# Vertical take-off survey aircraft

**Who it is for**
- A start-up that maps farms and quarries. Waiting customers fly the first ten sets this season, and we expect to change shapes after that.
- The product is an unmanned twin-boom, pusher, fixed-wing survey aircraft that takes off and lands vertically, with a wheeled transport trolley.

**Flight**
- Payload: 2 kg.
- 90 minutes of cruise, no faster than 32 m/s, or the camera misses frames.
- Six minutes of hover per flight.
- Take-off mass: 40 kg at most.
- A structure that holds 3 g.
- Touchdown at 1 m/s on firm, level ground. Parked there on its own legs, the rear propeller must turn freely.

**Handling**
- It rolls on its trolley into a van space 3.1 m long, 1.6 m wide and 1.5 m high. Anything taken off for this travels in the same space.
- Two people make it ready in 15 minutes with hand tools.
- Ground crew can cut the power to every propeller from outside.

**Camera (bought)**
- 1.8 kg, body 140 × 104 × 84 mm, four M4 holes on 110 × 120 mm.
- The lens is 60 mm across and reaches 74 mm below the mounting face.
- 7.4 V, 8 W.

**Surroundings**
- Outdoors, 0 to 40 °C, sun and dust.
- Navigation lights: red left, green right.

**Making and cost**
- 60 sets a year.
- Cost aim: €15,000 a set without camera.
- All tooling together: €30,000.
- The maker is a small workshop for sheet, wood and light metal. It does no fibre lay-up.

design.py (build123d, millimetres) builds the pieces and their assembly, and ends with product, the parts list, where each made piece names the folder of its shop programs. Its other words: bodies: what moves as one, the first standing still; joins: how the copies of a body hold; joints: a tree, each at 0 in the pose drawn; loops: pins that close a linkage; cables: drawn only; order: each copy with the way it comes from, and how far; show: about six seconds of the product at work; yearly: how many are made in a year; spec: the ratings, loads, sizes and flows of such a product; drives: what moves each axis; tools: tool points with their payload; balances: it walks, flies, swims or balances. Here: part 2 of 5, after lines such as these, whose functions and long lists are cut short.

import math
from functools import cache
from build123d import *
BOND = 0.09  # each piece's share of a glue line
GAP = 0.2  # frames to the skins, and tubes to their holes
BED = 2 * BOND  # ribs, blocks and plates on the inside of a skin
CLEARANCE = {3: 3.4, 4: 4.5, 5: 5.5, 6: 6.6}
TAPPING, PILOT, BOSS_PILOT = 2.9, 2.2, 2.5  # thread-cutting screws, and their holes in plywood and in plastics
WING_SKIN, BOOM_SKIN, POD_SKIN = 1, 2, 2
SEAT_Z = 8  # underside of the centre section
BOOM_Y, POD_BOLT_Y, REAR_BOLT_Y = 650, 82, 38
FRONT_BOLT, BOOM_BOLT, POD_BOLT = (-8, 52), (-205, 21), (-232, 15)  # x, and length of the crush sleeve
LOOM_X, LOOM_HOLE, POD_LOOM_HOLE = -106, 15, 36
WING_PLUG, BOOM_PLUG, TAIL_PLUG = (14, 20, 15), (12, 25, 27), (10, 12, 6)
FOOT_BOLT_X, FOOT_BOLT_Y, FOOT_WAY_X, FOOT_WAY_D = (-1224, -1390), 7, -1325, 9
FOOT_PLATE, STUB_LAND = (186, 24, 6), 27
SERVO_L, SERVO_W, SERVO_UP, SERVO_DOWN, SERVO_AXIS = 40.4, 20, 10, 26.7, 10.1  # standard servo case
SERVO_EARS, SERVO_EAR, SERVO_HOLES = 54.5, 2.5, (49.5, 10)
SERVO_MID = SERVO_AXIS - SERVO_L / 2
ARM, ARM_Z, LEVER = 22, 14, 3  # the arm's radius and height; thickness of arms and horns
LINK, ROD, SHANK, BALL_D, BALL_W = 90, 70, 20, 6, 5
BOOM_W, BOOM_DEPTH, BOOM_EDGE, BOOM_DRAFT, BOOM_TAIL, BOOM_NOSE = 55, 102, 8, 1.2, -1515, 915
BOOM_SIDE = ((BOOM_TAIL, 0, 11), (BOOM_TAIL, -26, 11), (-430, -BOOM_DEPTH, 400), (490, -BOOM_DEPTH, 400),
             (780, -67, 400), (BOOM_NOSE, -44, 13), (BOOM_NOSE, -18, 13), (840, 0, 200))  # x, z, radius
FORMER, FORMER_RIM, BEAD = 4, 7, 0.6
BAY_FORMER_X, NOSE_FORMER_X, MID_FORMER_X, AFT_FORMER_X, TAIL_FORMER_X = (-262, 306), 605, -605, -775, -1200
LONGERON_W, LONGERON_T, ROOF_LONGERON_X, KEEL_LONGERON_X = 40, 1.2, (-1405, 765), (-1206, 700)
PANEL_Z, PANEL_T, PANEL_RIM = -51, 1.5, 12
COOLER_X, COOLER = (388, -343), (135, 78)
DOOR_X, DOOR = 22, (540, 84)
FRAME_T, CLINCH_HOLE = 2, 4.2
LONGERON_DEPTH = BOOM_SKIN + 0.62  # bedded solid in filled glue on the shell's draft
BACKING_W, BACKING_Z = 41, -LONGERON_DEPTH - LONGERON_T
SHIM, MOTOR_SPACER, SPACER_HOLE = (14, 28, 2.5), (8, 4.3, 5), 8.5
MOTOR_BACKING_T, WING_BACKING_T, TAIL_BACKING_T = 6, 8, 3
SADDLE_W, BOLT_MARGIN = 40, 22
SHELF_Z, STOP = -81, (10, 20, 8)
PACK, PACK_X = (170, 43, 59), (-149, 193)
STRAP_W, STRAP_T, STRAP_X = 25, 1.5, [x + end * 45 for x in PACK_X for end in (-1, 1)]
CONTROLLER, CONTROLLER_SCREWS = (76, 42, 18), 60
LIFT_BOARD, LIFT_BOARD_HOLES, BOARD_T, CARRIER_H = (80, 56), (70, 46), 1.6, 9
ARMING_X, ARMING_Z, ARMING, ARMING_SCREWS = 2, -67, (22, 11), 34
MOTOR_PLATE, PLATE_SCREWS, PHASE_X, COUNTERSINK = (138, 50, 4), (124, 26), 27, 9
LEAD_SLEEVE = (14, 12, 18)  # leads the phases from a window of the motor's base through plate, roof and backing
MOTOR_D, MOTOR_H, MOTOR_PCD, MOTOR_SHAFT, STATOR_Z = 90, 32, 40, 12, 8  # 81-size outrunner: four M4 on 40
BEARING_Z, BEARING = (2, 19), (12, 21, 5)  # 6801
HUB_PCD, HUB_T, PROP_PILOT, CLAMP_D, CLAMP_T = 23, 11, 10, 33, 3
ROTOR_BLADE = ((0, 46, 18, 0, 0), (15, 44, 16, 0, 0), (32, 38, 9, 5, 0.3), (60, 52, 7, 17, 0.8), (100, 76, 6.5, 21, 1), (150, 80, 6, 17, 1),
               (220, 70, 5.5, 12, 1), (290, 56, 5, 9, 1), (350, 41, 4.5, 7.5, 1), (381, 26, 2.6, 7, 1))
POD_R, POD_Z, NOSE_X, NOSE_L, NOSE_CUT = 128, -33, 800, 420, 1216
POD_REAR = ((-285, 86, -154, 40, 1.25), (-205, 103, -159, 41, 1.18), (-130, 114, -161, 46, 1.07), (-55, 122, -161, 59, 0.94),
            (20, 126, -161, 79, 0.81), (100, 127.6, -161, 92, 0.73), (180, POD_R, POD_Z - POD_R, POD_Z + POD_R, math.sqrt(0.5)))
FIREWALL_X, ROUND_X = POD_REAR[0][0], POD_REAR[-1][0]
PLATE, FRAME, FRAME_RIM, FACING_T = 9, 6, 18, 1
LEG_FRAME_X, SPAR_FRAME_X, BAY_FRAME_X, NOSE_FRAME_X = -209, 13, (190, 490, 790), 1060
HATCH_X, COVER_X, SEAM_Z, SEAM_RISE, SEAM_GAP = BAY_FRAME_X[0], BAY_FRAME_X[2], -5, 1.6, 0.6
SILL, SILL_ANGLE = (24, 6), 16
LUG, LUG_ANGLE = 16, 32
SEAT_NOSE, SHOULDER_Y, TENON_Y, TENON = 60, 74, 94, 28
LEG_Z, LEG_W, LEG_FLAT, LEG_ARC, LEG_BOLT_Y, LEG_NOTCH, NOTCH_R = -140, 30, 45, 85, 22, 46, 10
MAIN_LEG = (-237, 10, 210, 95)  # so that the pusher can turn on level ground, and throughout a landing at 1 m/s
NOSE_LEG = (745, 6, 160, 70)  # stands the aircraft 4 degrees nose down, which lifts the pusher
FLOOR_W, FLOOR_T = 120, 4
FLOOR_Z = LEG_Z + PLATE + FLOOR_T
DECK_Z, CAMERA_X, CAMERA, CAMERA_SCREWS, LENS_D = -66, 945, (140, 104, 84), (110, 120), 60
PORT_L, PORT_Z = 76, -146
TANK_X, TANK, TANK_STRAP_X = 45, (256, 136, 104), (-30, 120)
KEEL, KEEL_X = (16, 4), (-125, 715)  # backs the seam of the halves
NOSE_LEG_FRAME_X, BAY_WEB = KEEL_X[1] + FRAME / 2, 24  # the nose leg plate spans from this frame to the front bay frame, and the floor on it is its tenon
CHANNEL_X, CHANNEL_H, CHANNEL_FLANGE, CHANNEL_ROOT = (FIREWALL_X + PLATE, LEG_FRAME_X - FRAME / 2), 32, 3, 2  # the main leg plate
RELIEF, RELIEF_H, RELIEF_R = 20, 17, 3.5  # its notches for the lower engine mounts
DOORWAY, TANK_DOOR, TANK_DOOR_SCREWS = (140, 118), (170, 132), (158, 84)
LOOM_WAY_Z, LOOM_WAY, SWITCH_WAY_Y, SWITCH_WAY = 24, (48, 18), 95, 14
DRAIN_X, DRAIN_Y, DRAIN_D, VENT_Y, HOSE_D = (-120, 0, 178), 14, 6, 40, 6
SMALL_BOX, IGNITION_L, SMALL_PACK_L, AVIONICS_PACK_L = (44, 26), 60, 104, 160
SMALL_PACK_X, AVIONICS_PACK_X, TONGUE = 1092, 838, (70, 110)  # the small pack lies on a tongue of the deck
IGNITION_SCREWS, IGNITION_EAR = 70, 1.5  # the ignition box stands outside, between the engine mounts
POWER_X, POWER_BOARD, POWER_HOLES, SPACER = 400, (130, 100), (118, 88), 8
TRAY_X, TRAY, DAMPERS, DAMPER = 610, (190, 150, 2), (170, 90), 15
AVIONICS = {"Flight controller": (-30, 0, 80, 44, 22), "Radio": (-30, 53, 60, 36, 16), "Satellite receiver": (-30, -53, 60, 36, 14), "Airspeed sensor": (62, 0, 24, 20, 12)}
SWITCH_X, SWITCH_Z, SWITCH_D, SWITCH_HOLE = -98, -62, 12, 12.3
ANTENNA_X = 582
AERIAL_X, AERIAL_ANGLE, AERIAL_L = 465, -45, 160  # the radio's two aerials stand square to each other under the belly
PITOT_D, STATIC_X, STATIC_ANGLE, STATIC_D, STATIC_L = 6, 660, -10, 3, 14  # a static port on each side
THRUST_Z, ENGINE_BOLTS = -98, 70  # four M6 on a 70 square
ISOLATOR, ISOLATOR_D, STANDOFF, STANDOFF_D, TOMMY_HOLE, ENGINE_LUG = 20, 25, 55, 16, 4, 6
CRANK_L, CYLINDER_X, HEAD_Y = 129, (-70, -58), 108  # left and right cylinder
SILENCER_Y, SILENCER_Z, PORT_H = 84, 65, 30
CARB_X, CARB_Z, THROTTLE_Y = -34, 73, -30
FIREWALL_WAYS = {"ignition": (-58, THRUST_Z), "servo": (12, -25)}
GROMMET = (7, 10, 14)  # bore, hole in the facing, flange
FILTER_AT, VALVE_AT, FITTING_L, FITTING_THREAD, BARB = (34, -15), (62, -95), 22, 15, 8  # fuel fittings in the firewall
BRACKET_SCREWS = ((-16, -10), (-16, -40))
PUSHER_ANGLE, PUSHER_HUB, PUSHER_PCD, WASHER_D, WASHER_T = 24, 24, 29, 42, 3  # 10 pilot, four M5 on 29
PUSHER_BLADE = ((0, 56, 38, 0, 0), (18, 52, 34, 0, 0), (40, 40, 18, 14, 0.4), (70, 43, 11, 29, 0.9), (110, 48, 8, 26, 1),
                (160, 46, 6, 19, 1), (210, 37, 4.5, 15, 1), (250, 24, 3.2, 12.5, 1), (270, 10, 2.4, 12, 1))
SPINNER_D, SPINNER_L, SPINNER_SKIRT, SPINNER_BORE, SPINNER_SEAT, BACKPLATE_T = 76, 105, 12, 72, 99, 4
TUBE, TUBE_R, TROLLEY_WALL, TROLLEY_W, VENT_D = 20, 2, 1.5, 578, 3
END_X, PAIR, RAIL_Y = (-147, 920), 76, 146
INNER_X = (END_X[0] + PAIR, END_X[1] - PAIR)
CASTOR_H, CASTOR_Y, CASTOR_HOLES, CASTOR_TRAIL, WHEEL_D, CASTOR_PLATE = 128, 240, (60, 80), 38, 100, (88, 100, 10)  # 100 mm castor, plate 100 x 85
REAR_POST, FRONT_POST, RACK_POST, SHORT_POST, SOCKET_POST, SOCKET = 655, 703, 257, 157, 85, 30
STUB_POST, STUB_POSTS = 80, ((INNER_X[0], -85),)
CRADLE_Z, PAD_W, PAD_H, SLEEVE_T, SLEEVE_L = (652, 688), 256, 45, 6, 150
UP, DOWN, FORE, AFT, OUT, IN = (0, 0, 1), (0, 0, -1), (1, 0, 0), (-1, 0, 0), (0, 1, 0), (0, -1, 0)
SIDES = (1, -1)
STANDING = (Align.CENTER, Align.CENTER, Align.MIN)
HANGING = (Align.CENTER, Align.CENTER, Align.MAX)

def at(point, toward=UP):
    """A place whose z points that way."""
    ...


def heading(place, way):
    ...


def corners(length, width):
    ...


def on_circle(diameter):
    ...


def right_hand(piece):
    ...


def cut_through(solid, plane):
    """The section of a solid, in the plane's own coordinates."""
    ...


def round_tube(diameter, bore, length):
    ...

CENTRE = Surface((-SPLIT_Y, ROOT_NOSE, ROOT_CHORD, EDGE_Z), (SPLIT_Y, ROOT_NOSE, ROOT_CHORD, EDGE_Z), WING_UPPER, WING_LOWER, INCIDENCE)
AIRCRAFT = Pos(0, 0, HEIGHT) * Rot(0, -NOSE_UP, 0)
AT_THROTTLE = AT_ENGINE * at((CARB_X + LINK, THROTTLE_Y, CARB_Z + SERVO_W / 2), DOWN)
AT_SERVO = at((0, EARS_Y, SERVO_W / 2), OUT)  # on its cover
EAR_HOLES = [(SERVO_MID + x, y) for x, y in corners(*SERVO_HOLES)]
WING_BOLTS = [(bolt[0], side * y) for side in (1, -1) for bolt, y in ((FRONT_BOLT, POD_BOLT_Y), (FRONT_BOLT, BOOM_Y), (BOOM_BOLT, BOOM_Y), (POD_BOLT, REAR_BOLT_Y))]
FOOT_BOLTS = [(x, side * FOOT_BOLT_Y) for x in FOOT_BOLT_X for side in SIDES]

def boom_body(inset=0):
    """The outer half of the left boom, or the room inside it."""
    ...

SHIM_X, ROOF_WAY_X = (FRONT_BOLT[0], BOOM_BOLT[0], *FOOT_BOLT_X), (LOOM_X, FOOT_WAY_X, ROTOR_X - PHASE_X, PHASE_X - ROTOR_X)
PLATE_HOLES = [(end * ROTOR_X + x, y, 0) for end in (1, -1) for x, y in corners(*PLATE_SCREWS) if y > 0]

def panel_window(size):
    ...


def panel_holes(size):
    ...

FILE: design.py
def former(x):
    """It bears on the boom's sides and on both longerons."""
    half = Pos(BEAD - BED, 0) * cut_through(boom_body(BOOM_SKIN + BEAD), Plane.YZ.offset(x + math.copysign(FORMER / 2, x)))
    box = half.bounding_box()
    top = BACKING_Z - BED
    keel = box.min.Y - BEAD - BOOM_SKIN + LONGERON_DEPTH + LONGERON_T
    height = top - keel - BOND
    with BuildPart() as piece:
        with BuildSketch(Plane.YZ):
            add(half)
            with Locations((0, box.center().Y)):
                Rectangle(2 * (BEAD - BED), box.size.Y)
            mirror(about=Plane.YZ)
            with Locations((0, top - height / 2)):
                RectangleRounded(BOOM_W - 2 * BOOM_SKIN, height, BOOM_EDGE - BOOM_SKIN, mode=Mode.INTERSECT)
                RectangleRounded(round(2 * (box.max.X - FORMER_RIM)), round(height - 2 * FORMER_RIM), 4, mode=Mode.SUBTRACT)
        extrude(amount=FORMER / 2, both=True)
    return piece.part


@cache
def make_bay_former():
    return former(BAY_FORMER_X[0])


@cache
def make_nose_former():
    return former(NOSE_FORMER_X)


@cache
def make_mid_former():
    return former(MID_FORMER_X)


@cache
def make_aft_former():
    return former(AFT_FORMER_X)


@cache
def make_tail_former():
    return former(TAIL_FORMER_X)


@cache
def make_roof_longeron():
    start, end = ROOF_LONGERON_X
    with BuildPart() as strip:
        with BuildSketch():
            with Locations(((start + end) / 2, 0)):
                RectangleRounded(end - start, LONGERON_W, 4)
            for holes, diameter in (([(x, 0) for x in ROOF_WAY_X], LOOM_HOLE), ([(x, 0) for x in SHIM_X[:2]], CLEARANCE[6]),
                                    ([(x, side * y) for x, y, _ in PLATE_HOLES for side in SIDES] + FOOT_BOLTS, CLEARANCE[4])):
                with Locations(*holes):
                    Circle(diameter / 2, mode=Mode.SUBTRACT)
        extrude(amount=LONGERON_T)
    return strip.part


KEEL_INSET = LONGERON_DEPTH + LONGERON_T / 2
KEEL_R = BOOM_SIDE[2][2] - KEEL_INSET


def keel_line():
    """The middle of the keel longeron, from its rear end over both corners to its front end."""
    points = []
    for (x0, z0, _), (x1, z1, _), end in zip(BOOM_SIDE[2:4], (BOOM_SIDE[1], BOOM_SIDE[4]), KEEL_LONGERON_X):
        slope = math.atan((z1 - z0) / (x1 - x0))
        corner = Vector(x0 - KEEL_INSET * math.tan(slope / 2), 0, z0 + KEEL_INSET)
        points += [corner, corner + Vector(math.cos(slope), 0, math.sin(slope)) * (end - x0)]
    return sorted(points, key=lambda point: point.X)


@cache
def make_keel_longeron():
    line = keel_line()
    with BuildPart() as strip:
        with BuildLine() as path:
            FilletPolyline(*line, radius=KEEL_R)
        with BuildSketch(Plane(line[0], OUT, line[1] - line[0])):
            Rectangle(LONGERON_W, LONGERON_T)
        sweep(path=path.wire())
    return strip.part


@cache
def make_roof_shim():
    """Its slot takes a wing bolt or two foot screws."""
    with BuildPart() as shim:
        with BuildSketch():
            RectangleRounded(*SHIM[:2], 3)
            SlotCenterToCenter(2 * FOOT_BOLT_Y, CLEARANCE[6], rotation=90, mode=Mode.SUBTRACT)
        extrude(amount=-SHIM[2])
    return shim.part


def bolt_plate(bolts, hole, plug_x, plug, width, thickness):
    """A strip with two bolt holes, a connector's hole and a lightening slot to each side of it."""
    with BuildPart() as plate:
        with BuildSketch():
            with Locations((sum(bolts) / 2, 0)):
                RectangleRounded(abs(bolts[0] - bolts[1]) + 2 * BOLT_MARGIN, width, 10)
            with Locations((plug_x, 0)):
                Circle(plug / 2, mode=Mode.SUBTRACT)
            for x in bolts:
                with Locations((x, 0)):
                    Circle(hole / 2, mode=Mode.SUBTRACT)
                with Locations(((x + plug_x) / 2, 0)):
                    SlotOverall(abs(x - plug_x) - 34, width - 18, mode=Mode.SUBTRACT)
        extrude(amount=thickness)
    return plate.part


@cache
def make_boom_saddle():
    return bolt_plate((FRONT_BOLT[0], BOOM_BOLT[0]), CLEARANCE[6], LOOM_X, LOOM_HOLE, SADDLE_W, SEAT_Z)


@cache
def make_wing_backing():
    return bolt_plate((FRONT_BOLT[0], BOOM_BOLT[0]), 6, LOOM_X, BOOM_PLUG[0] + GAP, BACKING_W, WING_BACKING_T)


@cache
def make_tail_backing():
    with BuildPart() as plate:
        with BuildSketch():
            with Locations((sum(FOOT_BOLT_X) / 2, 0)):
                RectangleRounded(FOOT_PLATE[0], BACKING_W, 4)
            for x in FOOT_BOLT_X:
                with Locations(((x + FOOT_WAY_X) / 2, 0)):
                    RectangleRounded(abs(x - FOOT_WAY_X) - 22, BACKING_W - 12, 6, mode=Mode.SUBTRACT)
        extrude(amount=TAIL_BACKING_T)
        with Locations(*FOOT_BOLTS):
            Hole(CLEARANCE[4] / 2)
        with Locations((FOOT_WAY_X, 0)):
            Hole((TAIL_PLUG[0] + GAP) / 2)
    return plate.part


@cache
def make_motor_backing():
    with BuildPart() as plate:
        with BuildSketch():
            RectangleRounded(MOTOR_PLATE[0], BACKING_W, 4)
            SlotOverall(90, 24, mode=Mode.SUBTRACT)
        extrude(amount=MOTOR_BACKING_T)
        with Locations(*corners(*PLATE_SCREWS)):
            Hole(4 / 2)
    return plate.part


@cache
def make_motor_plate():
    with BuildPart() as plate:
        with BuildSketch():
            RectangleRounded(*MOTOR_PLATE[:2], 12)
            Circle(10, mode=Mode.SUBTRACT)
            with Locations((PHASE_X, 0)):
                Circle((LEAD_SLEEVE[0] + GAP) / 2, mode=Mode.SUBTRACT)
        extrude(amount=MOTOR_PLATE[2])
        with Locations(*corners(*PLATE_SCREWS)):
            Hole(CLEARANCE[4] / 2)
        with Locations(*(at((x, y, 0), DOWN) for x, y in on_circle(MOTOR_PCD))):
            CounterSinkHole(CLEARANCE[4] / 2, COUNTERSINK / 2, counter_sink_angle=90)
    return plate.part


def panel(size, screws=(), window=None):
    with BuildPart() as plate:
        with BuildSketch():
            RectangleRounded(*size, 4)
            with Locations(*panel_holes(size), *screws):
                Circle(CLEARANCE[3] / 2, mode=Mode.SUBTRACT)
            if window:
                with Locations(window):
                    RectangleRounded(ARMING[0] + 2, ARMING[1] + 2, 1, mode=Mode.SUBTRACT)
        extrude(amount=PANEL_T)
    return plate.part


ARMING_AT = (ARMING_X - DOOR_X, PANEL_Z - ARMING_Z)
ARMING_HOLES = [(end * ARMING_SCREWS / 2, 0) for end in (1, -1)]
CONTROLLER_HOLES = [(end * CONTROLLER_SCREWS / 2, 0) for end in (1, -1)]


@cache
def make_cooling_plate():
    return panel(COOLER, CONTROLLER_HOLES)


@cache
def make_battery_door():
    return panel(DOOR, window=ARMING_AT)  # it comes off only when the arming link is out


def panel_frame(size, socket=None):
    with BuildPart() as frame:
        with BuildSketch():
            RectangleRounded(*size, 4)
            RectangleRounded(*panel_window(size), mode=Mode.SUBTRACT)
            if socket:  # a tongue carries the arming socket
                with Locations((socket[0], socket[1] + 6)):
                    RectangleRounded(ARMING_SCREWS + 10, ARMING[1] + 21, 4)
                with Locations(socket):
                    RectangleRounded(ARMING[0] + 1, ARMING[1] + 1, 1, mode=Mode.SUBTRACT)
                    with Locations(*ARMING_HOLES):
                        Circle(CLEARANCE[3] / 2, mode=Mode.SUBTRACT)
        extrude(amount=FRAME_T)
        with Locations(*panel_holes(size)):
            Hole(CLINCH_HOLE / 2)
    return frame.part


@cache
def make_cooling_plate_frame():
    return panel_frame(COOLER)


@cache
def make_door_frame():
    return panel_frame(DOOR, ARMING_AT)


@cache
def make_battery_shelf():
    """Glued all along the boom's inner wall and the door frame; notched for straps and clinch nuts."""
    inside = BOOM_W / 2 - BOOM_SKIN - BED
    with BuildPart() as shelf:
        with BuildSketch():
            with Locations((sum(BAY_FORMER_X) / 2, -inside)):
                Rectangle(BAY_FORMER_X[1] - BAY_FORMER_X[0] - FORMER - GAP, 2 * inside - FRAME_T - BOND, align=(Align.CENTER, Align.MIN))
            with Locations(*((x, side * inside) for x in STRAP_X for side in SIDES)):
                Rectangle(STRAP_W + 2, 2 * inside - PACK[1], mode=Mode.SUBTRACT)
            with Locations(*((DOOR_X + x, inside) for x, _ in panel_holes(DOOR)[::2])):
                Rectangle(10, 10, mode=Mode.SUBTRACT)
        extrude(amount=-FORMER)
    return shelf.part


@cache
def make_end_stop():
    with BuildPart() as stop:
        Box(*STOP, align=STANDING)
    return stop.part


@cache
def make_board_carrier():
    with BuildPart() as carrier:
        with BuildSketch():
            RectangleRounded(*LIFT_BOARD, 5)
            RectangleRounded(LIFT_BOARD[0] - 22, LIFT_BOARD[1] - 22, 5, mode=Mode.SUBTRACT)
        extrude(amount=3.6)
        with Locations(*corners(*LIFT_BOARD_HOLES)):
            Cylinder(3.5, CARRIER_H, align=STANDING)
            Hole(BOSS_PILOT / 2)
    return carrier.part


# Where leads meet the boards
LIFT_PADS = {"plus": (9, 0), "minus": (-9, 0), "front plus": (26, 7), "front minus": (26, -7), "rear plus": (-26, 7), "rear minus": (-26, -7),
             "loom": (-21, 19.5), "tail": (-21, -19.5), "front signal": (20, -22), "rear signal": (0, -22)}
WIRE_PADS, WIRE_HOLE = list(LIFT_PADS.values())[:6], 4.4  # for 6 mm2
POWER_PADS = {"avionics pack": (-56, 6), "ignition pack": (-57, -24), "master": (-42, 42), "ignition": (-42, -42), "left boom": (-4, 40), "right boom": (-4, -40),
              "left wing": (20, 40), "right wing": (20, -40), "throttle": (38, 40), "camera": (38, -40), "controller": (57, 0)}


def bare_board(size, holes, diameter, wires=()):
    with BuildPart() as board:
        with BuildSketch():
            Rectangle(*size)
            with Locations(*corners(*holes)):
                Circle(diameter / 2, mode=Mode.SUBTRACT)
            for pad in wires:
                with Locations(pad):
                    Circle(WIRE_HOLE / 2, mode=Mode.SUBTRACT)
        extrude(amount=BOARD_T)
    return board.part


@cache
def make_lift_board():
    return bare_board(LIFT_BOARD, LIFT_BOARD_HOLES, 3.2, WIRE_PADS)


def make_power_board():
    return bare_board(POWER_BOARD, POWER_HOLES, 4.3)


# ================================================================ propellers
def blade_section(x, chord, thickness, angle, foil, lead):
    """A section across a blade whose leading edge lies toward lead * y."""
    edges = []
    for side in (1, -1):
        turns = [k * math.pi / 8 for k in range(9)]
        points = [Vector(x, side * chord / 2 * math.cos(t), side * thickness / 2 * math.sin(t) * (1 + 0.4 * foil * lead * side * math.cos(t))
                         + 0.03 * foil * chord * (math.sin(t) ** 2 - 0.5)) for t in turns]
        edges.append(Edge.make_spline(points, [Vector(0, 0, way * side * thickness / 2 * (1 + 0.4 * foil * lead * side * way)) for way in (1, -1)], parameters=turns, scale=False))
    return Wire(edges).rotate(Axis.X, lead * angle)


def propeller(stations, hand, hub, pcd, bolt):
    """Two blades along x that push toward +z; hand 1 turns anticlockwise about it."""
    sections = [blade_section(-r, *rest, -hand) for r, *rest in stations[:0:-1]] + [blade_section(*row, hand) for row in stations]
    with BuildPart() as blades:
        add(Solid.make_loft(sections))
        with Locations(at((0, 0, hub / 2)), at((0, 0, -hub / 2), DOWN)):
            Box(2 * stations[2][0], 100, 20, align=STANDING, mode=Mode.SUBTRACT)
        Hole((PROP_PILOT + 0.1) / 2, hub)
        with Locations(*on_circle(pcd)):
            Hole(CLEARANCE[bolt] / 2, hub)
    return blades.part


@cache
def make_anticlockwise_rotor():
    return propeller(ROTOR_BLADE, 1, HUB_T, HUB_PCD, 3)


@cache
def make_clockwise_rotor():
    return right_hand(make_anticlockwise_rotor())


def make_pusher_propeller():
    return propeller(PUSHER_BLADE, -1, PUSHER_HUB, PUSHER_PCD, 5)


def hub_plate(diameter, thickness, pcd, bolt):
    with BuildPart() as plate:
        Cylinder(diameter / 2, thickness, align=STANDING)
        Hole((PROP_PILOT + 0.4) / 2)
        with Locations(*on_circle(pcd)):
            Hole(CLEARANCE[bolt] / 2)
    return plate.part


@cache
def make_rotor_clamp():
    return hub_plate(CLAMP_D, CLAMP_T, HUB_PCD, 3)


def make_pusher_washer():
    return hub_plate(WASHER_D, WASHER_T, PUSHER_PCD, 5)


def make_spinner_backplate():
    with BuildPart() as plate:
        Cylinder(SPINNER_D / 2, BACKPLATE_T / 2, align=STANDING)
        Cylinder((SPINNER_BORE - 0.1) / 2, BACKPLATE_T, align=STANDING)
        chamfer(plate.edges().sort_by(Axis.Z)[-1], 0.4)
        Hole((PROP_PILOT + 0.1) / 2)
        with Locations(*on_circle(PUSHER_PCD)):
            Hole(CLEARANCE[5] / 2)
    return plate.part


SPINNER_TIP, SPINNER_ARC = 12, 190
SPINNER_ROOM = ((SPINNER_BORE / 2, 0), (SPINNER_BORE / 2, SPINNER_SKIRT), (32.5, 36), (25, 60), (13, 85))
BLADE_SLOT = (50, BACKPLATE_T / 2 + PUSHER_HUB + 1)


def make_spinner():
    with BuildPart() as spinner:
        with BuildSketch(Plane.XZ):
            with BuildLine():
                flank = RadiusArc((SPINNER_TIP / 2, SPINNER_L), (SPINNER_D / 2, SPINNER_SKIRT), SPINNER_ARC)
                Polyline(flank @ 1, (SPINNER_D / 2, 0), *SPINNER_ROOM, (0, SPINNER_ROOM[-1][1]), (0, SPINNER_L), flank @ 0)
            make_face()
        revolve()
        with Locations((0, 0, SPINNER_L)):
            CounterBoreHole(CLEARANCE[5] / 2, 9 / 2, SPINNER_L - SPINNER_SEAT)
        Box(2 * SPINNER_D, *BLADE_SLOT, align=STANDING, mode=Mode.SUBTRACT)
    return spinner.part


STANDOFF_THREAD = 20


@cache
def make_engine_standoff():
    with BuildPart() as post:
        Cylinder(STANDOFF_D / 2, STANDOFF, align=STANDING)
        chamfer(post.edges().filter_by(GeomType.CIRCLE), 0.5)
        Hole(5 / 2)
        with Locations((0, 0, 0), (0, 0, STANDOFF)):
            Hole(6 / 2, STANDOFF_THREAD)
        with Locations(at((0, 0, STANDOFF / 2), OUT)):
            Hole(TOMMY_HOLE / 2)
    return post.part


AT_THROTTLE_SERVO = AT_THROTTLE * AT_SERVO


def make_throttle_bracket():
    """Drawn in the servo's coordinates; its foot lies on the firewall."""
    foot = AT_THROTTLE_SERVO.inverse() * at((FIREWALL_X - FACING_T, 0, 0), AFT)
    with BuildPart() as bracket:
        with Locations((foot.position.X, 0, -10)):
            Box(3, 42, 19.5, align=(Align.MAX, Align.CENTER, Align.MIN))
            Box(SERVO_EARS + 4.5, SERVO_W + 10, 10, align=(Align.MAX, Align.CENTER, Align.MIN))
        with Locations((SERVO_MID, 0, 0)):
            Box(SERVO_L + 0.7, SERVO_W + 0.7, 10, align=HANGING, mode=Mode.SUBTRACT)
            Box(2 * SERVO_L, SERVO_W + 0.7, 12, align=STANDING, mode=Mode.SUBTRACT)
        with Locations(*EAR_HOLES):
            Hole(BOSS_PILOT / 2, 10)
        with Locations(*(foot * Pos(y, -z) for y, z in BRACKET_SCREWS)):
            Hole(CLEARANCE[3] / 2, 3)
    return bracket.part


# ================================================================ pod
def nose_point(turn, inset=0):
    """x and radius on the elliptical nose."""
    normal = Vector(POD_R * math.sin(turn), NOSE_L * math.cos(turn)).normalized()
    return Vector(NOSE_X + NOSE_L * math.sin(turn), POD_R * math.cos(turn)) - normal * inset


@cache
def pod_front(inset=0, arc=180, start=ROUND_X):
    """The round part of the pod, from its keel round the left side."""
    with BuildPart() as front:
        with BuildSketch(Plane((0, 0, POD_Z), FORE, OUT)):
            with BuildLine():
                nose = Spline(*(nose_point(k * math.pi / 32, inset) for k in range(17)), tangents=(FORE, IN))
                Polyline(nose @ 1, (start, 0), (start, POD_R - inset), nose @ 0)
            make_face()
        revolve(axis=Axis((0, 0, POD_Z), FORE), revolution_arc=arc)
    return front.solid()


def pod_section(x, half, bottom, top, fullness, inset):
    low, side, high = Vector(x, 0, bottom + inset), Vector(x, half - inset, (bottom + top) / 2), Vector(x, 0, top - inset)
    return Wire([Edge.make_bezier(low, (x, side.Y, low.Z), side, weights=[1, fullness, 1]),
                 Edge.make_bezier(side, (x, side.Y, high.Z), high, weights=[1, fullness, 1]), Edge.make_line(high, low)])


@cache
def pod_body(inset=0):
    """The left half of the pod, or the room inside it."""
    with BuildPart() as body:
        add(Solid.make_loft([pod_section(*row, inset) for row in POD_REAR]))
        add(pod_front(inset))
    return body.solid()


def on_pod(point, toward):
    """Where a ray from inside leaves the pod's left half, with z square to the skin."""
    return at(*max(pod_body().find_intersection_points(Axis(point, toward)), key=lambda hit: hit[0].dot(Vector(toward))))


def seam_z(x):
    return SEAM_Z + (x - HATCH_X) * math.tan(math.radians(SEAM_RISE))


@cache
def pod_openings():
    """What is routed from the halves, seen from the side: wing saddle, hatch, legs and camera port."""
    wing, far = CENTRE.section(0, -0.5), NOSE_CUT + 50
    crest = max((CENTRE.flank(0, 1, -0.5)[0] @ (k / 100) for k in range(100)), key=lambda p: p.Y)
    with BuildSketch() as cuts:
        add(wing)
        with Locations((crest.X, 0)):
            Rectangle(800, 200, align=(Align.MAX, Align.CENTER), mode=Mode.SUBTRACT)
        top, bottom = (cuts.vertices().group_by(Axis.X)[0].sort_by(Axis.Y)[k].Y for k in (-1, 0))
        with Locations((crest.X, bottom)):
            Rectangle(400, top - bottom, align=(Align.MAX, Align.MIN))
        Polygon((HATCH_X, SEAM_Z), (far, seam_z(far)), (far, 2 * POD_R), (HATCH_X, 2 * POD_R), align=None)
        for x, z, length in ((MAIN_LEG[0], LEG_Z + 0.5, LEG_NOTCH), (NOSE_LEG[0], LEG_Z + 0.5, LEG_NOTCH), (CAMERA_X, PORT_Z, PORT_L)):
            with Locations((x, z)):
                RectangleRounded(length, 60, NOTCH_R, align=(Align.CENTER, Align.MAX))
    return cuts.sketch


@cache
def at_switch():
    return on_pod((SWITCH_X, 1, SWITCH_Z), OUT)


def on_barrel(x, angle, depth=0):
    """On the round part of the pod, so many degrees above its left side."""
    return Pos(x, 0, POD_Z) * Rot(angle - 90, 0, 0) * Pos(0, 0, POD_R - depth)


AT_AERIAL, AT_STATIC = on_barrel(AERIAL_X, AERIAL_ANGLE), on_barrel(STATIC_X, STATIC_ANGLE)


def pod_holes():
    """Places and diameters: switch, aerial, static port and the fuel bay's drains."""
    return [(at_switch(), SWITCH_HOLE), (AT_AERIAL, SWITCH_HOLE), (AT_STATIC, STATIC_D + GAP), *((on_pod((x, DRAIN_Y, POD_Z), DOWN), DRAIN_D) for x in DRAIN_X)]


@cache
def make_left_pod_half():
    with BuildPart() as half:
        add(pod_body())
        add(pod_body(POD_SKIN), mode=Mode.SUBTRACT)
        with Locations((NOSE_CUT, BOND, POD_Z)):
            Box(2 * NOSE_CUT, 2 * POD_R, 3 * POD_R, align=(Align.MAX, Align.MIN, Align.CENTER), mode=Mode.INTERSECT)
        extrude(Plane.XZ * pod_openings(), 2 * POD_R, dir=OUT, mode=Mode.SUBTRACT)
        for place, diameter in pod_holes():
            with Locations(place):
                Hole(diameter / 2, 6)
    return half.part


def make_right_pod_half():
    return right_hand(make_left_pod_half())


LUG_STEP, INSIDE_SKIN = (FRAME + LUG) / 2, Pos(0, 0, -POD_SKIN - 0.4)
HATCH_SCREWS = [on_barrel(x, angle) for x in (HATCH_X + LUG_STEP, COVER_X - LUG_STEP, COVER_X + LUG_STEP) for angle in (LUG_ANGLE, 180 - LUG_ANGLE)]
NOSE_TURN = math.asin((NOSE_FRAME_X - LUG_STEP - NOSE_X) / NOSE_L)
NOSE_SCREW = at(*(Vector(p.X, 0, p.Y + z) for p, z in ((nose_point(NOSE_TURN), POD_Z), (nose_point(NOSE_TURN) - nose_point(NOSE_TURN, 1), 0))))
SEAM = Plane((HATCH_X, 0, SEAM_Z + SEAM_GAP), z_dir=Vector(UP).rotate(Axis.Y, -SEAM_RISE), x_dir=Vector(FORE).rotate(Axis.Y, -SEAM_RISE))
AT_ANTENNA = on_barrel(ANTENNA_X, 90)
HATCH_ENDS = (3.2, COVER_X - HATCH_X + 1.2)
NOSE_COVER_ENDS = (HATCH_ENDS[1] + SEAM_GAP, NOSE_CUT)
HATCH_HOLES = [(place, CLEARANCE[4]) for place in HATCH_SCREWS[:4]] + [(AT_ANTENNA, SWITCH_HOLE)]
NOSE_COVER_HOLES = [(place, CLEARANCE[4]) for place in (*HATCH_SCREWS[4:], NOSE_SCREW)]


def lid(start, end, holes):
    """The pod's top above the seam, between two distances along it."""
    with BuildPart() as piece:
        add(pod_front())
        add(pod_front(POD_SKIN), mode=Mode.SUBTRACT)
        mirror(about=Plane.XZ)
        with Locations(SEAM.location * Pos(start, 0, 0)):
            Box(end - start, 3 * POD_R, POD_R, align=(Align.MIN, Align.CENTER, Align.MIN), mode=Mode.INTERSECT)
        for place, diameter in holes:
            with Locations(place):
                Hole(diameter / 2, 6)
    return piece.part


def make_hatch():
    return lid(*HATCH_ENDS, HATCH_HOLES)


def make_nose_cover():
    return lid(*NOSE_COVER_ENDS, NOSE_COVER_HOLES)


def lug(place):
    """A block under a lid's screw, glued to the face of a frame."""
    with BuildPart() as block:
        with Locations((place * INSIDE_SKIN).inverse() * at(place.position, (0, *tuple(heading(place, UP))[1:]))):
            Box(LUG, LUG, 2 * LUG - 2)
        Box(3 * LUG, 3 * LUG, 3 * LUG, align=STANDING, mode=Mode.SUBTRACT)
        Hole(5 / 2, 8)
    return block.part


@cache
def make_hatch_lug():
    return lug(HATCH_SCREWS[0])


def make_nose_lug():
    return lug(NOSE_SCREW)


@cache
def make_sill():
    with BuildPart() as sill:
        Box(BAY_FRAME_X[1] - BAY_FRAME_X[0] - FRAME - GAP, *SILL, align=HANGING)
    return sill.part


def pod_outline(plane, inset=POD_SKIN + GAP):
    """The whole width of the pod's room on a plane whose first axis runs across it."""
    with BuildSketch() as outline:
        add(cut_through(pod_body(inset), plane))
        mirror(about=Plane.YZ)
    return outline.sketch


KEEL_Z = POD_Z - POD_R + POD_SKIN + 0.5


def make_keel_strip():
    with BuildPart() as strip:
        Box(KEEL_X[1] - KEEL_X[0], *KEEL, align=STANDING)
    return strip.part


def pod_frame(x, top=None, tenons=False, web=0):
    """A ring inside the skin; a web rises so far above the legs' seat, and the floor passes through a slot in it."""
    plane = Plane.YZ.offset(x + math.copysign(FRAME / 2, x - BAY_FRAME_X[1]))
    with BuildPart() as frame:
        with BuildSketch(Plane.YZ):
            add(pod_outline(plane))
            add(pod_outline(plane, POD_SKIN + FRAME_RIM), mode=Mode.SUBTRACT)
            if web:
                with Locations((0, LEG_Z)):
                    Rectangle(2 * POD_R, web, align=(Align.CENTER, Align.MIN))
            if x < NOSE_X:
                with Locations((0, FLOOR_Z - FLOOR_T)):
                    Rectangle(FLOOR_W, 40, align=(Align.CENTER, Align.MAX))
                    Rectangle(FLOOR_W + 1, FLOOR_T + 2 * BED if web else 60, align=(Align.CENTER, Align.MIN), mode=Mode.SUBTRACT)
                for side in SIDES * tenons:
                    Polygon(*((side * SHOULDER_Y, top), (side * POD_R, top + SHOULDER_Y - POD_R), (side * POD_R, top))[::side], align=None)
                add(pod_outline(plane), mode=Mode.INTERSECT)
            if KEEL_X[0] < x < KEEL_X[1]:
                with Locations((0, KEEL_Z)):
                    Rectangle(KEEL[0] + GAP, 2 * KEEL[1] + GAP, mode=Mode.SUBTRACT)
            if top is not None:
                with Locations((0, top)):
                    Rectangle(3 * POD_R, POD_R, align=(Align.CENTER, Align.MIN), mode=Mode.SUBTRACT)
            if tenons:
                with Locations((TENON_Y, top), (-TENON_Y, top)):
                    Rectangle(TENON, PLATE - 0.5, align=(Align.CENTER, Align.MIN))
        extrude(amount=FRAME / 2, both=True)
    return frame.part


def make_leg_frame():
    return pod_frame(LEG_FRAME_X, SEAT_Z - PLATE, web=CHANNEL_H)


def make_nose_leg_frame():
    return pod_frame(NOSE_LEG_FRAME_X, POD_Z, web=BAY_WEB)


def make_spar_frame():
    return pod_frame(SPAR_FRAME_X + 1, SEAT_Z - PLATE, tenons=True)  # the pod hangs from the wing seat by them


@cache
def make_bay_frame():
    return pod_frame(BAY_FRAME_X[1], web=BAY_WEB)


TANK_DOOR_Z = FLOOR_Z + TANK_DOOR[1] / 2 + GAP
TANK_DOOR_HOLES = [(y, TANK_DOOR_Z + z) for y, z in corners(*TANK_DOOR_SCREWS)]

def make_bulkhead():
    with BuildPart() as wall:
        with BuildSketch(Plane.YZ):
            add(pod_outline(Plane.YZ.offset(HATCH_X)))
            with Locations((0, FLOOR_Z)):
                RectangleRounded(*DOORWAY, 8, align=(Align.CENTER, Align.MIN), mode=Mode.SUBTRACT)
                Rectangle(FLOOR_W + 2 * GAP, 2 * FLOOR_T, mode=Mode.SUBTRACT)
            with Locations((0, KEEL_Z)):
                Rectangle(KEEL[0] + GAP, 2 * KEEL[1] + GAP, mode=Mode.SUBTRACT)
            with Locations((0, LOOM_WAY_Z)):
                SlotOverall(*LOOM_WAY, mode=Mode.SUBTRACT)
            with Locations(*((side * SWITCH_WAY_Y, SWITCH_Z) for side in SIDES)):
                Circle(SWITCH_WAY / 2, mode=Mode.SUBTRACT)
            with Locations(*TANK_DOOR_HOLES):
                Circle(PILOT / 2, mode=Mode.SUBTRACT)
        extrude(amount=FRAME / 2, both=True)
    return wall.part


def make_tank_door():
    with BuildPart() as door:
        with BuildSketch(Plane.YZ):
            with Locations((0, TANK_DOOR_Z)):
                RectangleRounded(*TANK_DOOR, 10)
            with Locations(*TANK_DOOR_HOLES):
                Circle(CLEARANCE[3] / 2, mode=Mode.SUBTRACT)
        extrude(amount=FACING_T)
    return door.part


def make_nose_frame():
    return pod_frame(NOSE_FRAME_X)


# Bonded inserts by thread: barrel, flange, thickness of the flange
INSERT = {6: (10, 16, 1.5), 4: (7, 12, 2)}
ENGINE_HOLES = [(y, THRUST_Z + z) for y, z in corners(ENGINE_BOLTS, ENGINE_BOLTS)]
IGNITION_HOLES = [(0, THRUST_Z + end * IGNITION_SCREWS / 2) for end in (1, -1)]


def firewall_plate(thickness, inset, mount_hole, screw_hole, way):
    with BuildPart() as wall:
        with BuildSketch(Plane.YZ):
            add(pod_outline(Plane.YZ.offset(FIREWALL_X + 0.01), inset))
            with Locations((0, SEAT_Z - 0.5)):
                Rectangle(3 * POD_R, POD_R, align=(Align.CENTER, Align.MIN), mode=Mode.SUBTRACT)
            for places, diameter in ((ENGINE_HOLES, mount_hole), (FIREWALL_WAYS.values(), way), ((FILTER_AT, VALVE_AT), SWITCH_HOLE), ((*BRACKET_SCREWS, *IGNITION_HOLES), screw_hole)):
                with Locations(*places):
                    Circle(diameter / 2, mode=Mode.SUBTRACT)
        extrude(amount=thickness, dir=FORE)
    return wall.part


def make_firewall():
    return firewall_plate(PLATE, POD_SKIN + BOND, INSERT[6][0] + GAP, PILOT, GROMMET[2] + 2)


def make_firewall_facing():
    return firewall_plate(FACING_T, POD_SKIN + GAP, CLEARANCE[6], CLEARANCE[3], GROMMET[1])


def pod_plate(z, start, end, thickness, inserts=(), thread=None, windows=()):
    """A level plate that fills the pod's width at z, with holes for inserts and windows (x, y, length, width, radius)."""
    with BuildPart() as plate:
        with BuildSketch():
            add(cut_through(pod_body(POD_SKIN + GAP), Plane.XY.offset(z)))
            mirror(about=Plane.XZ)
            with Locations(((start + end) / 2, 0)):
                Rectangle(end - start, 3 * POD_R, mode=Mode.INTERSECT)
            if inserts:
                with Locations(*inserts):
                    Circle((INSERT[thread][0] + GAP) / 2, mode=Mode.SUBTRACT)
            for x, y, *size in windows:
                with Locations((x, y)):
                    RectangleRounded(*size, mode=Mode.SUBTRACT)
        extrude(amount=thickness, dir=UP)
    return plate.part


POD_BOLTS = [(x, y) for x, y in WING_BOLTS if abs(y) < BOOM_Y]
LEG_BOLTS = [(leg[0], side * LEG_BOLT_Y) for leg in (MAIN_LEG, NOSE_LEG) for side in (1, -1)]
CAMERA_BOLTS = [(CAMERA_X + x, y) for x, y in corners(*CAMERA_SCREWS)]
POWER_BOLTS = [(POWER_X + x, y) for x, y in corners(*POWER_HOLES)]
DAMPER_BOLTS = [(TRAY_X + x, y) for x, y in corners(*DAMPERS)]


def make_wing_seat():
    mortises = [(SPAR_FRAME_X, side * TENON_Y, FRAME + 2 * BED, TENON + 1, 0.3) for side in SIDES]
    return pod_plate(SEAT_Z, FIREWALL_X + PLATE, SEAT_NOSE, PLATE, POD_BOLTS, 6, [(LOOM_X, 0, 170, 120, 30), *mortises])


# Notches in the main leg plate: x, y, width. The last lets the vent hose out, and drains the channel
RELIEFS = [*((CHANNEL_X[0], side * ENGINE_BOLTS / 2, RELIEF) for side in SIDES), (CHANNEL_X[1], VENT_Y, HOSE_D + 4)]


def make_main_leg_plate():
    """A channel whose flanges are lap-bonded to firewall and leg frame with epoxy; its web is tapped for the leg's screws, which get thread lock."""
    with BuildPart() as plate:
        add(pod_plate(LEG_Z, *CHANNEL_X, CHANNEL_H))
        with BuildSketch(Plane.XZ):
            with Locations((sum(CHANNEL_X) / 2, PLATE)):
                RectangleRounded(CHANNEL_X[1] - CHANNEL_X[0] - 2 * CHANNEL_FLANGE, CHANNEL_H, CHANNEL_ROOT, align=(Align.CENTER, Align.MIN))
        extrude(amount=POD_R, both=True, mode=Mode.SUBTRACT)
        with BuildSketch():
            for x, y, width in RELIEFS:
                with Locations((x, y)):
                    RectangleRounded(RELIEF, width, RELIEF_R)
        extrude(amount=RELIEF_H, mode=Mode.SUBTRACT)
        with Locations(*LEG_BOLTS[:2]):
            Hole(6 / 2)
    return plate.part


def make_nose_leg_plate():
    return pod_plate(LEG_Z, NOSE_LEG_FRAME_X + FRAME / 2, COVER_X - FRAME / 2, PLATE, LEG_BOLTS[2:], 6)


def strap_slots(x):
    return [(x + end * (SMALL_BOX[0] + FLOOR_T) / 2, 0, FLOOR_T, STRAP_W + 5, 1) for end in (1, -1)]


def make_camera_deck():
    shoulder = NOSE_FRAME_X - FRAME / 2
    beside = [(shoulder + POD_R / 2, side * (TONGUE[1] + POD_R) / 2, POD_R, POD_R, 3) for side in SIDES]
    return pod_plate(DECK_Z - FLOOR_T, COVER_X + FRAME / 2, shoulder + TONGUE[0], FLOOR_T, CAMERA_BOLTS, 4,
                     [(CAMERA_X, 0, 80, 80, 20), *strap_slots(AVIONICS_PACK_X), *strap_slots(SMALL_PACK_X), *beside])


def make_floor():
    start, end = LEG_FRAME_X - FRAME / 2, COVER_X + FRAME / 2
    with BuildPart() as floor:
        with BuildSketch():
            with Locations(((start + end) / 2, 0)):
                Rectangle(end - start, FLOOR_W)
            with Locations(*POWER_BOLTS, *DAMPER_BOLTS):
                Circle((INSERT[4][0] + GAP) / 2, mode=Mode.SUBTRACT)
            with Locations(*LEG_BOLTS[2:]):
                Circle(INSERT[6][1] / 2 + 1, mode=Mode.SUBTRACT)
            with Locations(*((x, 0) for x in TANK_STRAP_X)):
                RectangleRounded(100, 60, 20, mode=Mode.SUBTRACT)
        extrude(amount=-FLOOR_T)
    return floor.part


def bonded_insert(thread, length):
    barrel, flange, collar = INSERT[thread]
    with BuildPart() as insert:
        Cylinder(barrel / 2, length, align=STANDING)
        chamfer(insert.edges().sort_by(Axis.Z)[-1], 0.4)
        Cylinder(flange / 2, collar, align=HANGING)
        Hole(thread / 2)
    return insert.part


@cache
def make_bolt_insert():
    return bonded_insert(6, PLATE)


@cache
def make_floor_insert():
    return bonded_insert(4, FLOOR_T)


def leg(thickness, radius, foot):
    with BuildPart() as bow:
        with BuildLine(Plane.YZ) as path:
            Line((-LEG_FLAT, -thickness / 2), (LEG_FLAT, -thickness / 2))
            for side in (1, -1):
                turn = math.radians(LEG_ARC)
                knee = Vector(side * (LEG_FLAT + radius * math.sin(turn)), -thickness / 2 - radius * (1 - math.cos(turn)))
                RadiusArc((side * LEG_FLAT, -thickness / 2), (knee.X, knee.Y), side * radius)
                Line((knee.X, knee.Y), (knee.X + side * foot * math.cos(turn), knee.Y - foot * math.sin(turn)))
        spine = path.wire()
        with BuildSketch(Plane(spine @ 0, FORE, spine % 0)):
            Rectangle(LEG_W, thickness)
        sweep(path=spine)
        with Locations((0, LEG_BOLT_Y, 0), (0, -LEG_BOLT_Y, 0)):
            Hole(CLEARANCE[6] / 2, 10)
    return bow.part


def make_main_leg():
    return leg(*MAIN_LEG[1:])


def make_nose_leg():
    return leg(*NOSE_LEG[1:])


def unit_screws(name):
    x, y, length, *_ = AVIONICS[name]
    return [(x + end * (length / 2 - 6), y) for end in (1, -1)]


def make_avionics_tray():
    with BuildPart() as tray:
        with BuildSketch():
            RectangleRounded(*TRAY[:2], 12)
            with Locations(*corners(*DAMPERS)):
                Circle(CLEARANCE[4] / 2, mode=Mode.SUBTRACT)
            with Locations(*(hole for name in AVIONICS for hole in unit_screws(name))):
                Circle(CLEARANCE[3] / 2, mode=Mode.SUBTRACT)
            with Locations((46, 42), (46, -42)):
                RectangleRounded(46, 46, 10, mode=Mode.SUBTRACT)
        extrude(amount=TRAY[2])
    return tray.part


CAP_D, CAP_H, CAP_TIP, CAP_ARC, CAP_SPIGOT, CAP_DEPTH = 34, 6, 12, 40, 23, 8


def make_nose_cap():
    with BuildPart() as cap:
        with BuildSketch(Plane.XZ):
            with BuildLine():
                dome = RadiusArc((CAP_TIP / 2, CAP_H), (CAP_D / 2, 0.5), CAP_ARC)
                Polyline(dome @ 1, (CAP_D / 2, 0), (CAP_SPIGOT / 2, 0), (CAP_SPIGOT / 2, -CAP_DEPTH), (0, -CAP_DEPTH), (0, CAP_H), dome @ 0)
            make_face()
        revolve()
        chamfer(cap.edges().sort_by(Axis.Z)[0], 0.5)
        Hole((PITOT_D + 0.1) / 2)
    return cap.part


# ================================================================ trolley
def square_tube(length, size=TUBE, wall=TROLLEY_WALL, radius=TUBE_R, vented=False):
    with BuildPart() as tube:
        with BuildSketch():
            RectangleRounded(size, size, radius)
            RectangleRounded(size - 2 * wall, size - 2 * wall, radius - wall, mode=Mode.SUBTRACT)
        extrude(amount=length)
        if vented:  # lets the air out while it is welded shut
            with Locations(at((0, -size / 2, length / 2), IN)):
                Hole(VENT_D / 2, 2 * wall)
    return tube.part


@cache
def make_cross_bar():
    return square_tube(TROLLEY_W)


@cache
def make_long_rail():
    return square_tube(INNER_X[1] - INNER_X[0] - TUBE, vented=True)


@cache
def make_short_rail():
    return square_tube(PAIR - TUBE, vented=True)


@cache
def make_cradle_bar():
    return square_tube(2 * RAIL_Y - TUBE, vented=True)


@cache
def make_rear_post():
    return square_tube(REAR_POST)


@cache
def make_front_post():
    return square_tube(FRONT_POST)


@cache
def make_rack_post():
    return square_tube(RACK_POST)


@cache
def make_short_post():
    return square_tube(SHORT_POST)


def make_stub_post():
    return square_tube(STUB_POST)


@cache
def make_socket_post():
    return square_tube(SOCKET_POST, SOCKET)


@cache
def make_post_pad():
    return square_tube(SLEEVE_L, TUBE + 2 * SLEEVE_T, SLEEVE_T, SLEEVE_T + TUBE_R)


@cache
def make_castor_seat():
    with BuildPart() as plate:
        with BuildSketch():
            RectangleRounded(*CASTOR_PLATE[:2], 5)
        extrude(amount=CASTOR_PLATE[2])
        with Locations(*corners(*CASTOR_HOLES)):
            Hole(8 / 2)
    return plate.part


def cradle_pad(end):
    """Foam cut to the pod's belly."""
    plane = Plane(AIRCRAFT.inverse() * Plane.YZ.offset(END_X[end] + (TUBE / 2 if end == 0 else -TUBE / 2)).location * Pos(0, CRADLE_Z[end] + TUBE / 2))
    with BuildPart() as pad:
        with BuildSketch(Plane.YZ):
            Rectangle(PAD_W, PAD_H, align=(Align.CENTER, Align.MIN))
            add(pod_outline(plane, 0), mode=Mode.SUBTRACT)
        extrude(amount=TUBE / 2, both=True)
    return pad.part


def make_rear_cradle_pad():
    return cradle_pad(0)


def make_front_cradle_pad():
    return cradle_pad(1)


# ================================================================ standard parts
def socket_screw(d, length, head, height, key, edge):
    with BuildPart() as screw:
        Cylinder(head / 2, height, align=STANDING)
        chamfer(screw.edges().sort_by(Axis.Z)[-1], edge)
        Cylinder(d / 2, length, align=HANGING)
        with BuildSketch(Plane.XY.offset(height)):
            RegularPolygon(key / 2, 6, major_radius=False)
        extrude(amount=-0.55 * height, mode=Mode.SUBTRACT)
    return screw.part


@cache
def cap_screw(d, length):
    """ISO 4762"""
    head, key = {3: (5.5, 2.5), 4: (7, 3), 5: (8.5, 4), 6: (10, 5)}[d]
    return socket_screw(d, length, head, d, key, d / 10)


@cache
def button_screw(d, length):
    """ISO 7380"""
    head, key = {3: (5.7, 2), 4: (7.6, 2.5), 6: (10.5, 4)}[d]
    return socket_screw(d, length, head, 0.55 * d, key, 0.4 * d)


@cache
def tapping_screw(length):
    with BuildPart() as screw:
        Cylinder(2.75, 2.4, align=STANDING)
        chamfer(screw.edges().sort_by(Axis.Z)[-1], 1)
        Cylinder(TAPPING / 2, length - 2.3, align=HANGING)
        with Locations((0, 0, -length)):
            Cone(0.3, TAPPING / 2, 2.3, align=STANDING)
        with Locations((0, 0, 2.4)):
            Box(3, 0.6, 2.4, mode=Mode.SUBTRACT)
            Box(0.6, 3, 2.4, mode=Mode.SUBTRACT)
    return screw.part


@cache
def make_motor_screw():
    """ISO 10642 M4 x 10"""
    with BuildPart() as screw:
        Cone(2, 4.48, 2.48, align=HANGING)
        Cylinder(2, 10, align=HANGING)
        with BuildSketch():
            RegularPolygon(1.25, 6, major_radius=False)
        extrude(amount=-1.8, mode=Mode.SUBTRACT)
    return screw.part


@cache
def make_castor_bolt():
    """ISO 4017 M8 x 12"""
    with BuildPart() as bolt:
        with BuildSketch():
            RegularPolygon(6.5, 6, major_radius=False)
        extrude(amount=5.3)
        Cylinder(4, 12, align=HANGING)
    return bolt.part


@cache
def make_wing_screw():
    """DIN 316 M6 x 40"""
    with BuildPart() as screw:
        Cone(6, 4.8, 8, align=STANDING)
        Cylinder(3, 40, align=HANGING)
        with BuildSketch(Plane.XZ):
            for side in (1, -1):
                with Locations((side * 8, 8.5)):
                    SlotOverall(18, 9, rotation=side * 40)
        extrude(amount=1.2, both=True)
    return screw.part


@cache
def make_brass_insert():
    with BuildPart() as insert:
        Cylinder(2.5, 6, align=HANGING)
        Hole(2)
    return insert.part


@cache
def make_board_spacer():
    return round_tube(8, 4.3, SPACER)


@cache
def make_motor_spacer():
    return round_tube(*MOTOR_SPACER)


@cache
def make_hose_clip():
    with BuildPart() as clip:
        with BuildSketch():
            Circle(HOSE_D / 2 + 0.5)
            with Locations((HOSE_D / 2 + 1, 0)):
                RectangleRounded(3, 3, 0.8)  # the pinched ear
            Circle(HOSE_D / 2 - GAP, mode=Mode.SUBTRACT)
        extrude(amount=2.5, both=True)
    return clip.part


def hexagon_nut(d, flats, height, collar=0):
    with BuildPart() as nut:
        with BuildSketch():
            RegularPolygon(flats / 2, 6, major_radius=False)
        extrude(amount=height)
        if collar:
            Cylinder(0.47 * flats, collar, align=STANDING)
        Hole(d / 2)
    return nut.part


@cache
def make_panel_nut():
    return hexagon_nut(SWITCH_D, 15, 2.5)


@cache
def make_link_nut():
    """ISO 10511 M3"""
    return hexagon_nut(3, 5.5, 2.4, 4)


@cache
def make_rod_nut():
    """ISO 4032 M3"""
    return hexagon_nut(3, 5.5, 2.4)


@cache
def make_clinch_nut():
    with BuildPart() as nut:
        Cylinder(6.3 / 2, 1.5, align=STANDING)
        Cylinder(CLINCH_HOLE / 2, 0.9, align=HANGING)
        Hole(3 / 2)
    return nut.part


@cache
def make_grommet():
    bore, hole, flange = GROMMET
    with BuildPart() as grommet:
        with Locations((0, 0, 1), (0, 0, -FACING_T - 1)):
            Cylinder(flange / 2, 2)
        fillet(grommet.edges().filter_by(GeomType.CIRCLE), 0.8)
        Cylinder(hole / 2, FACING_T, align=HANGING)
        Hole(bore / 2)
        fillet(grommet.edges().filter_by(GeomType.CIRCLE).group_by(SortBy.RADIUS)[1], 0.4)
    return grommet.part


@cache
def make_lead_sleeve():
    return round_tube(*LEAD_SLEEVE)


def ribbed_plug(size, head, deep, wall):
    bore = size - 2 * TROLLEY_WALL
    sleeve = bore - 2.4
    with BuildPart() as plug:
        with BuildSketch():
            RectangleRounded(size, size, head)
        extrude(amount=head)
        fillet(plug.faces().sort_by(Axis.Z)[-1].edges(), 0.4 * head)
        with BuildSketch():
            RectangleRounded(sleeve, sleeve, max(head - 2.7, 0.5))
            RectangleRounded(sleeve - 2 * wall, sleeve - 2 * wall, 0.5, mode=Mode.SUBTRACT)
        extrude(amount=-deep)
        with BuildSketch(*(Plane.XY.offset(-deep * k / 4.6) for k in range(1, 5))):
            RectangleRounded(bore, bore, head - TROLLEY_WALL)
            RectangleRounded(sleeve - wall, sleeve - wall, 0.5, mode=Mode.SUBTRACT)
        extrude(amount=0.9)
    return plug.part


@cache
def make_tube_plug():
    return ribbed_plug(TUBE, 3, 11, 1.2)


@cache
def make_large_tube_plug():
    return ribbed_plug(SOCKET, 4, 13, 1.6)


def strap(width, height, radius):
    with BuildPart() as band:
        with BuildSketch(Plane.YZ):
            with Locations((0, height / 2)):
                RectangleRounded(width + 2 * STRAP_T, height + 2 * STRAP_T, radius + STRAP_T)
                RectangleRounded(width, height, radius, mode=Mode.SUBTRACT)
        extrude(amount=STRAP_W / 2, both=True)
    return band.part


@cache
def make_pack_strap():
    return strap(PACK[1], PACK[2] + FORMER, 0.1)


@cache
def make_tank_strap():
    return strap(TANK[1], TANK[2] + FLOOR_T, 10)


@cache
def make_small_strap():
    return strap(SMALL_BOX[0] + 0.2, SMALL_BOX[1] + FLOOR_T, 0.1)


# ================================================================ bought units
@cache
def make_motor_base():
    with BuildPart() as base:
        Cylinder(35, 4.5, align=STANDING)
        with PolarLocations(PHASE_X, 4):
            Hole(5.5)
        with Locations(*on_circle(MOTOR_PCD)):
            Cylinder(4.5, 7.5, align=STANDING)
            Hole(4 / 2)
        Cylinder(14, BEARING_Z[1] + BEARING[2], align=STANDING)
        Hole(BEARING[1] / 2 - 1)
        Cylinder(BEARING[1] / 2, BEARING_Z[0] + BEARING[2], align=STANDING, mode=Mode.SUBTRACT)
        with Locations((0, 0, BEARING_Z[1])):
            Cylinder(BEARING[1] / 2, BEARING[2], align=STANDING, mode=Mode.SUBTRACT)
    return base.part


@cache
def make_motor_stator():
    with BuildPart() as stator:
        with BuildSketch(Plane.XY.offset(STATOR_Z)):
            Circle(29)
            with PolarLocations(34, 36):
                Rectangle(12.6, 4.2)
            with PolarLocations(21, 6):
                Circle(4.5, mode=Mode.SUBTRACT)
            Circle(14, mode=Mode.SUBTRACT)
        extrude(amount=15)
    return stator.part


@cache
def make_motor_magnets():
    with BuildPart() as ring:
        with BuildSketch(Plane.XY.offset(STATOR_Z)):
            Circle(MOTOR_D / 2 - 1.5)
            RegularPolygon(41, 42, major_radius=False, mode=Mode.SUBTRACT)
            with PolarLocations(41, 42):
                Rectangle(3.6, 1, mode=Mode.SUBTRACT)
        extrude(amount=15)
    return ring.part


@cache
def make_motor_bell():
    rim, shaft = MOTOR_D / 2, MOTOR_SHAFT / 2
    with BuildPart() as bell:
        with BuildSketch(Plane.XZ):
            Polygon((0, 0.2), (shaft, 0.2), (shaft, 1), (shaft - 0.25, 1), (shaft - 0.25, 2), (shaft, 2), (shaft, 24), (7.2, 24), (7.2, 25), (rim - 1.5, 25), (rim - 1.5, 5), (rim, 5),
                    (rim, 28), (17, 29.5), (17, MOTOR_H), (PROP_PILOT / 2, MOTOR_H), (PROP_PILOT / 2, MOTOR_H + 7), (4.4, MOTOR_H + 7.6), (0, MOTOR_H + 7.6), align=None)
        revolve()
        with PolarLocations(31, 8):
            Hole(7)
        with Locations(*((x, y, MOTOR_H) for x, y in on_circle(HUB_PCD))):
            Hole(3 / 2, 7.5)
    return bell.part


@cache
def make_bearing_outer_ring():
    return round_tube(BEARING[1], 15.3, BEARING[2])


@cache
def make_bearing_inner_ring():
    return round_tube(14.9, BEARING[0], BEARING[2])


@cache
def make_motor_clip():
    return round_tube(14.8, MOTOR_SHAFT - 0.5, 1)


@cache
def make_servo_case():
    with BuildPart() as case:
        with BuildSketch(Plane.XY.offset(-SERVO_DOWN)):
            with Locations((SERVO_MID, 0)):
                RectangleRounded(SERVO_L, SERVO_W, 1)
        extrude(amount=SERVO_DOWN + SERVO_UP)
        with BuildSketch():
            with Locations((SERVO_MID, 0)):
                RectangleRounded(SERVO_EARS, SERVO_W - 1, 1.6)
            with Locations(*EAR_HOLES):
                Circle(3.1 / 2, mode=Mode.SUBTRACT)  # bore of the eyelets in the 4.4 holes
        extrude(amount=SERVO_EAR)
        with Locations((0, 0, SERVO_UP + 1.6)):
            Cylinder(6.5, 1.6, align=HANGING)
            Hole(3.05, 8)
    return case.part


@cache
def make_servo_output():
    with BuildPart() as output:
        with BuildSketch(Plane.XY.offset(ARM_Z)):
            Circle(6)
            with Locations((ARM / 2, 0)):
                SlotCenterToCenter(ARM, 7)
            with Locations((ARM, 0)):
                Circle(3 / 2, mode=Mode.SUBTRACT)
        extrude(amount=LEVER)
        with Locations((0, 0, ARM_Z + LEVER + 1.5)):
            Cylinder(2.95, 14.8, align=HANGING)
    return output.part


@cache
def make_link_ball():
    with BuildPart() as ball:
        Sphere(BALL_D / 2)
        Cylinder(BALL_D, BALL_W, mode=Mode.INTERSECT)
        Cylinder(2.3, BALL_W)
        Hole(3.1 / 2)
    return ball.part


@cache
def make_ball_link():
    with BuildPart() as link:
        Cylinder(4.5, 3)
        with Locations(at((3.5, 0, 0), FORE)):
            Cylinder(1.4, 4, align=STANDING)
        with Locations(at((SHANK, 0, 0), FORE)):
            Cylinder(2.3, 13, align=HANGING)
            Hole(3 / 2, 12)
        Sphere(BALL_D / 2 + 0.05, mode=Mode.SUBTRACT)
    return link.part


@cache
def make_pushrod():
    with BuildPart() as rod:
        Cylinder(3 / 2, ROD, align=HANGING)
    return rod.part


def make_engine_crankcase():
    with BuildPart() as engine:
        with BuildSketch(Plane.YZ):
            Circle(33)
            for turn in (45, -45):
                SlotCenterToCenter(ENGINE_BOLTS * math.sqrt(2), 17, rotation=turn)
            with Locations(*corners(ENGINE_BOLTS, ENGINE_BOLTS)):
                Circle(CLEARANCE[6] / 2, mode=Mode.SUBTRACT)
        extrude(amount=-ENGINE_LUG)
        with BuildSketch():
            Polygon((-ENGINE_LUG, 0), (-ENGINE_LUG, 26), (-30, 26), (-34, 31), (-94, 31), (-100, 21), (-114, 18), (-114, 8.1), (-40, 8.1), (-40, 0), align=None)
        revolve(axis=Axis.X)
        with Locations((CARB_X, 0, 20)):
            Box(40, 38, CARB_Z - 40, align=STANDING)  # reed block
        for x, side in zip(CYLINDER_X, (1, -1)):
            with Locations(at((x, 0, 0), (0, side, 0))):
                with Locations((0, 0, 15)):
                    Cylinder(21, HEAD_Y - 15, align=STANDING)
                    Box(50, 50, 22, align=STANDING)
            with BuildSketch(*(Plane(at((x, side * y, 0), (0, side, 0))) for y in range(48, HEAD_Y, 6))):
                RectangleRounded(64, 56, 14)  # cooling fins
            extrude(amount=2)
            with Locations((x, side * (SILENCER_Y - 11), 0)):
                Box(40, 22, PORT_H, align=STANDING)  # exhaust port
    return engine.part


SHAFT_STUB = 42


def make_engine_crankshaft():
    with BuildPart() as crank:
        Cylinder(8, CRANK_L - 40.1, align=HANGING)
        Cylinder(22, CRANK_L - 114.5, align=HANGING)
        Cylinder(PROP_PILOT / 2, SHAFT_STUB, align=STANDING)
        chamfer(crank.edges().sort_by(Axis.Z)[-1], 0.6)
        with Locations(*on_circle(PUSHER_PCD), (0, 0, SHAFT_STUB)):
            Hole(5 / 2, 16)
    return crank.part


@cache
def make_silencer():
    rise = SILENCER_Z - PORT_H
    with BuildPart() as can:
        with Locations(at((0, 0, rise), FORE)):
            Cylinder(19, 110)
        fillet(can.edges().filter_by(GeomType.CIRCLE), 5)
        with Locations((0, 6, 0)):
            Box(36, 22, rise, align=STANDING)
        with Locations((20, 0, rise)):
            Cylinder(11.5, 95, align=STANDING)
            Cylinder(10.5, 95, align=STANDING, mode=Mode.SUBTRACT)
        with Locations(at((0, 0, rise), FORE)):
            Cylinder(17, 102, mode=Mode.SUBTRACT)
        with Locations((0, 6, 0)):
            Box(30, 14, rise, align=STANDING, mode=Mode.SUBTRACT)
    return can.part


NIPPLE = (22, FILTER_AT[0], 10)  # the fuel elbow points forward, away from the silencer
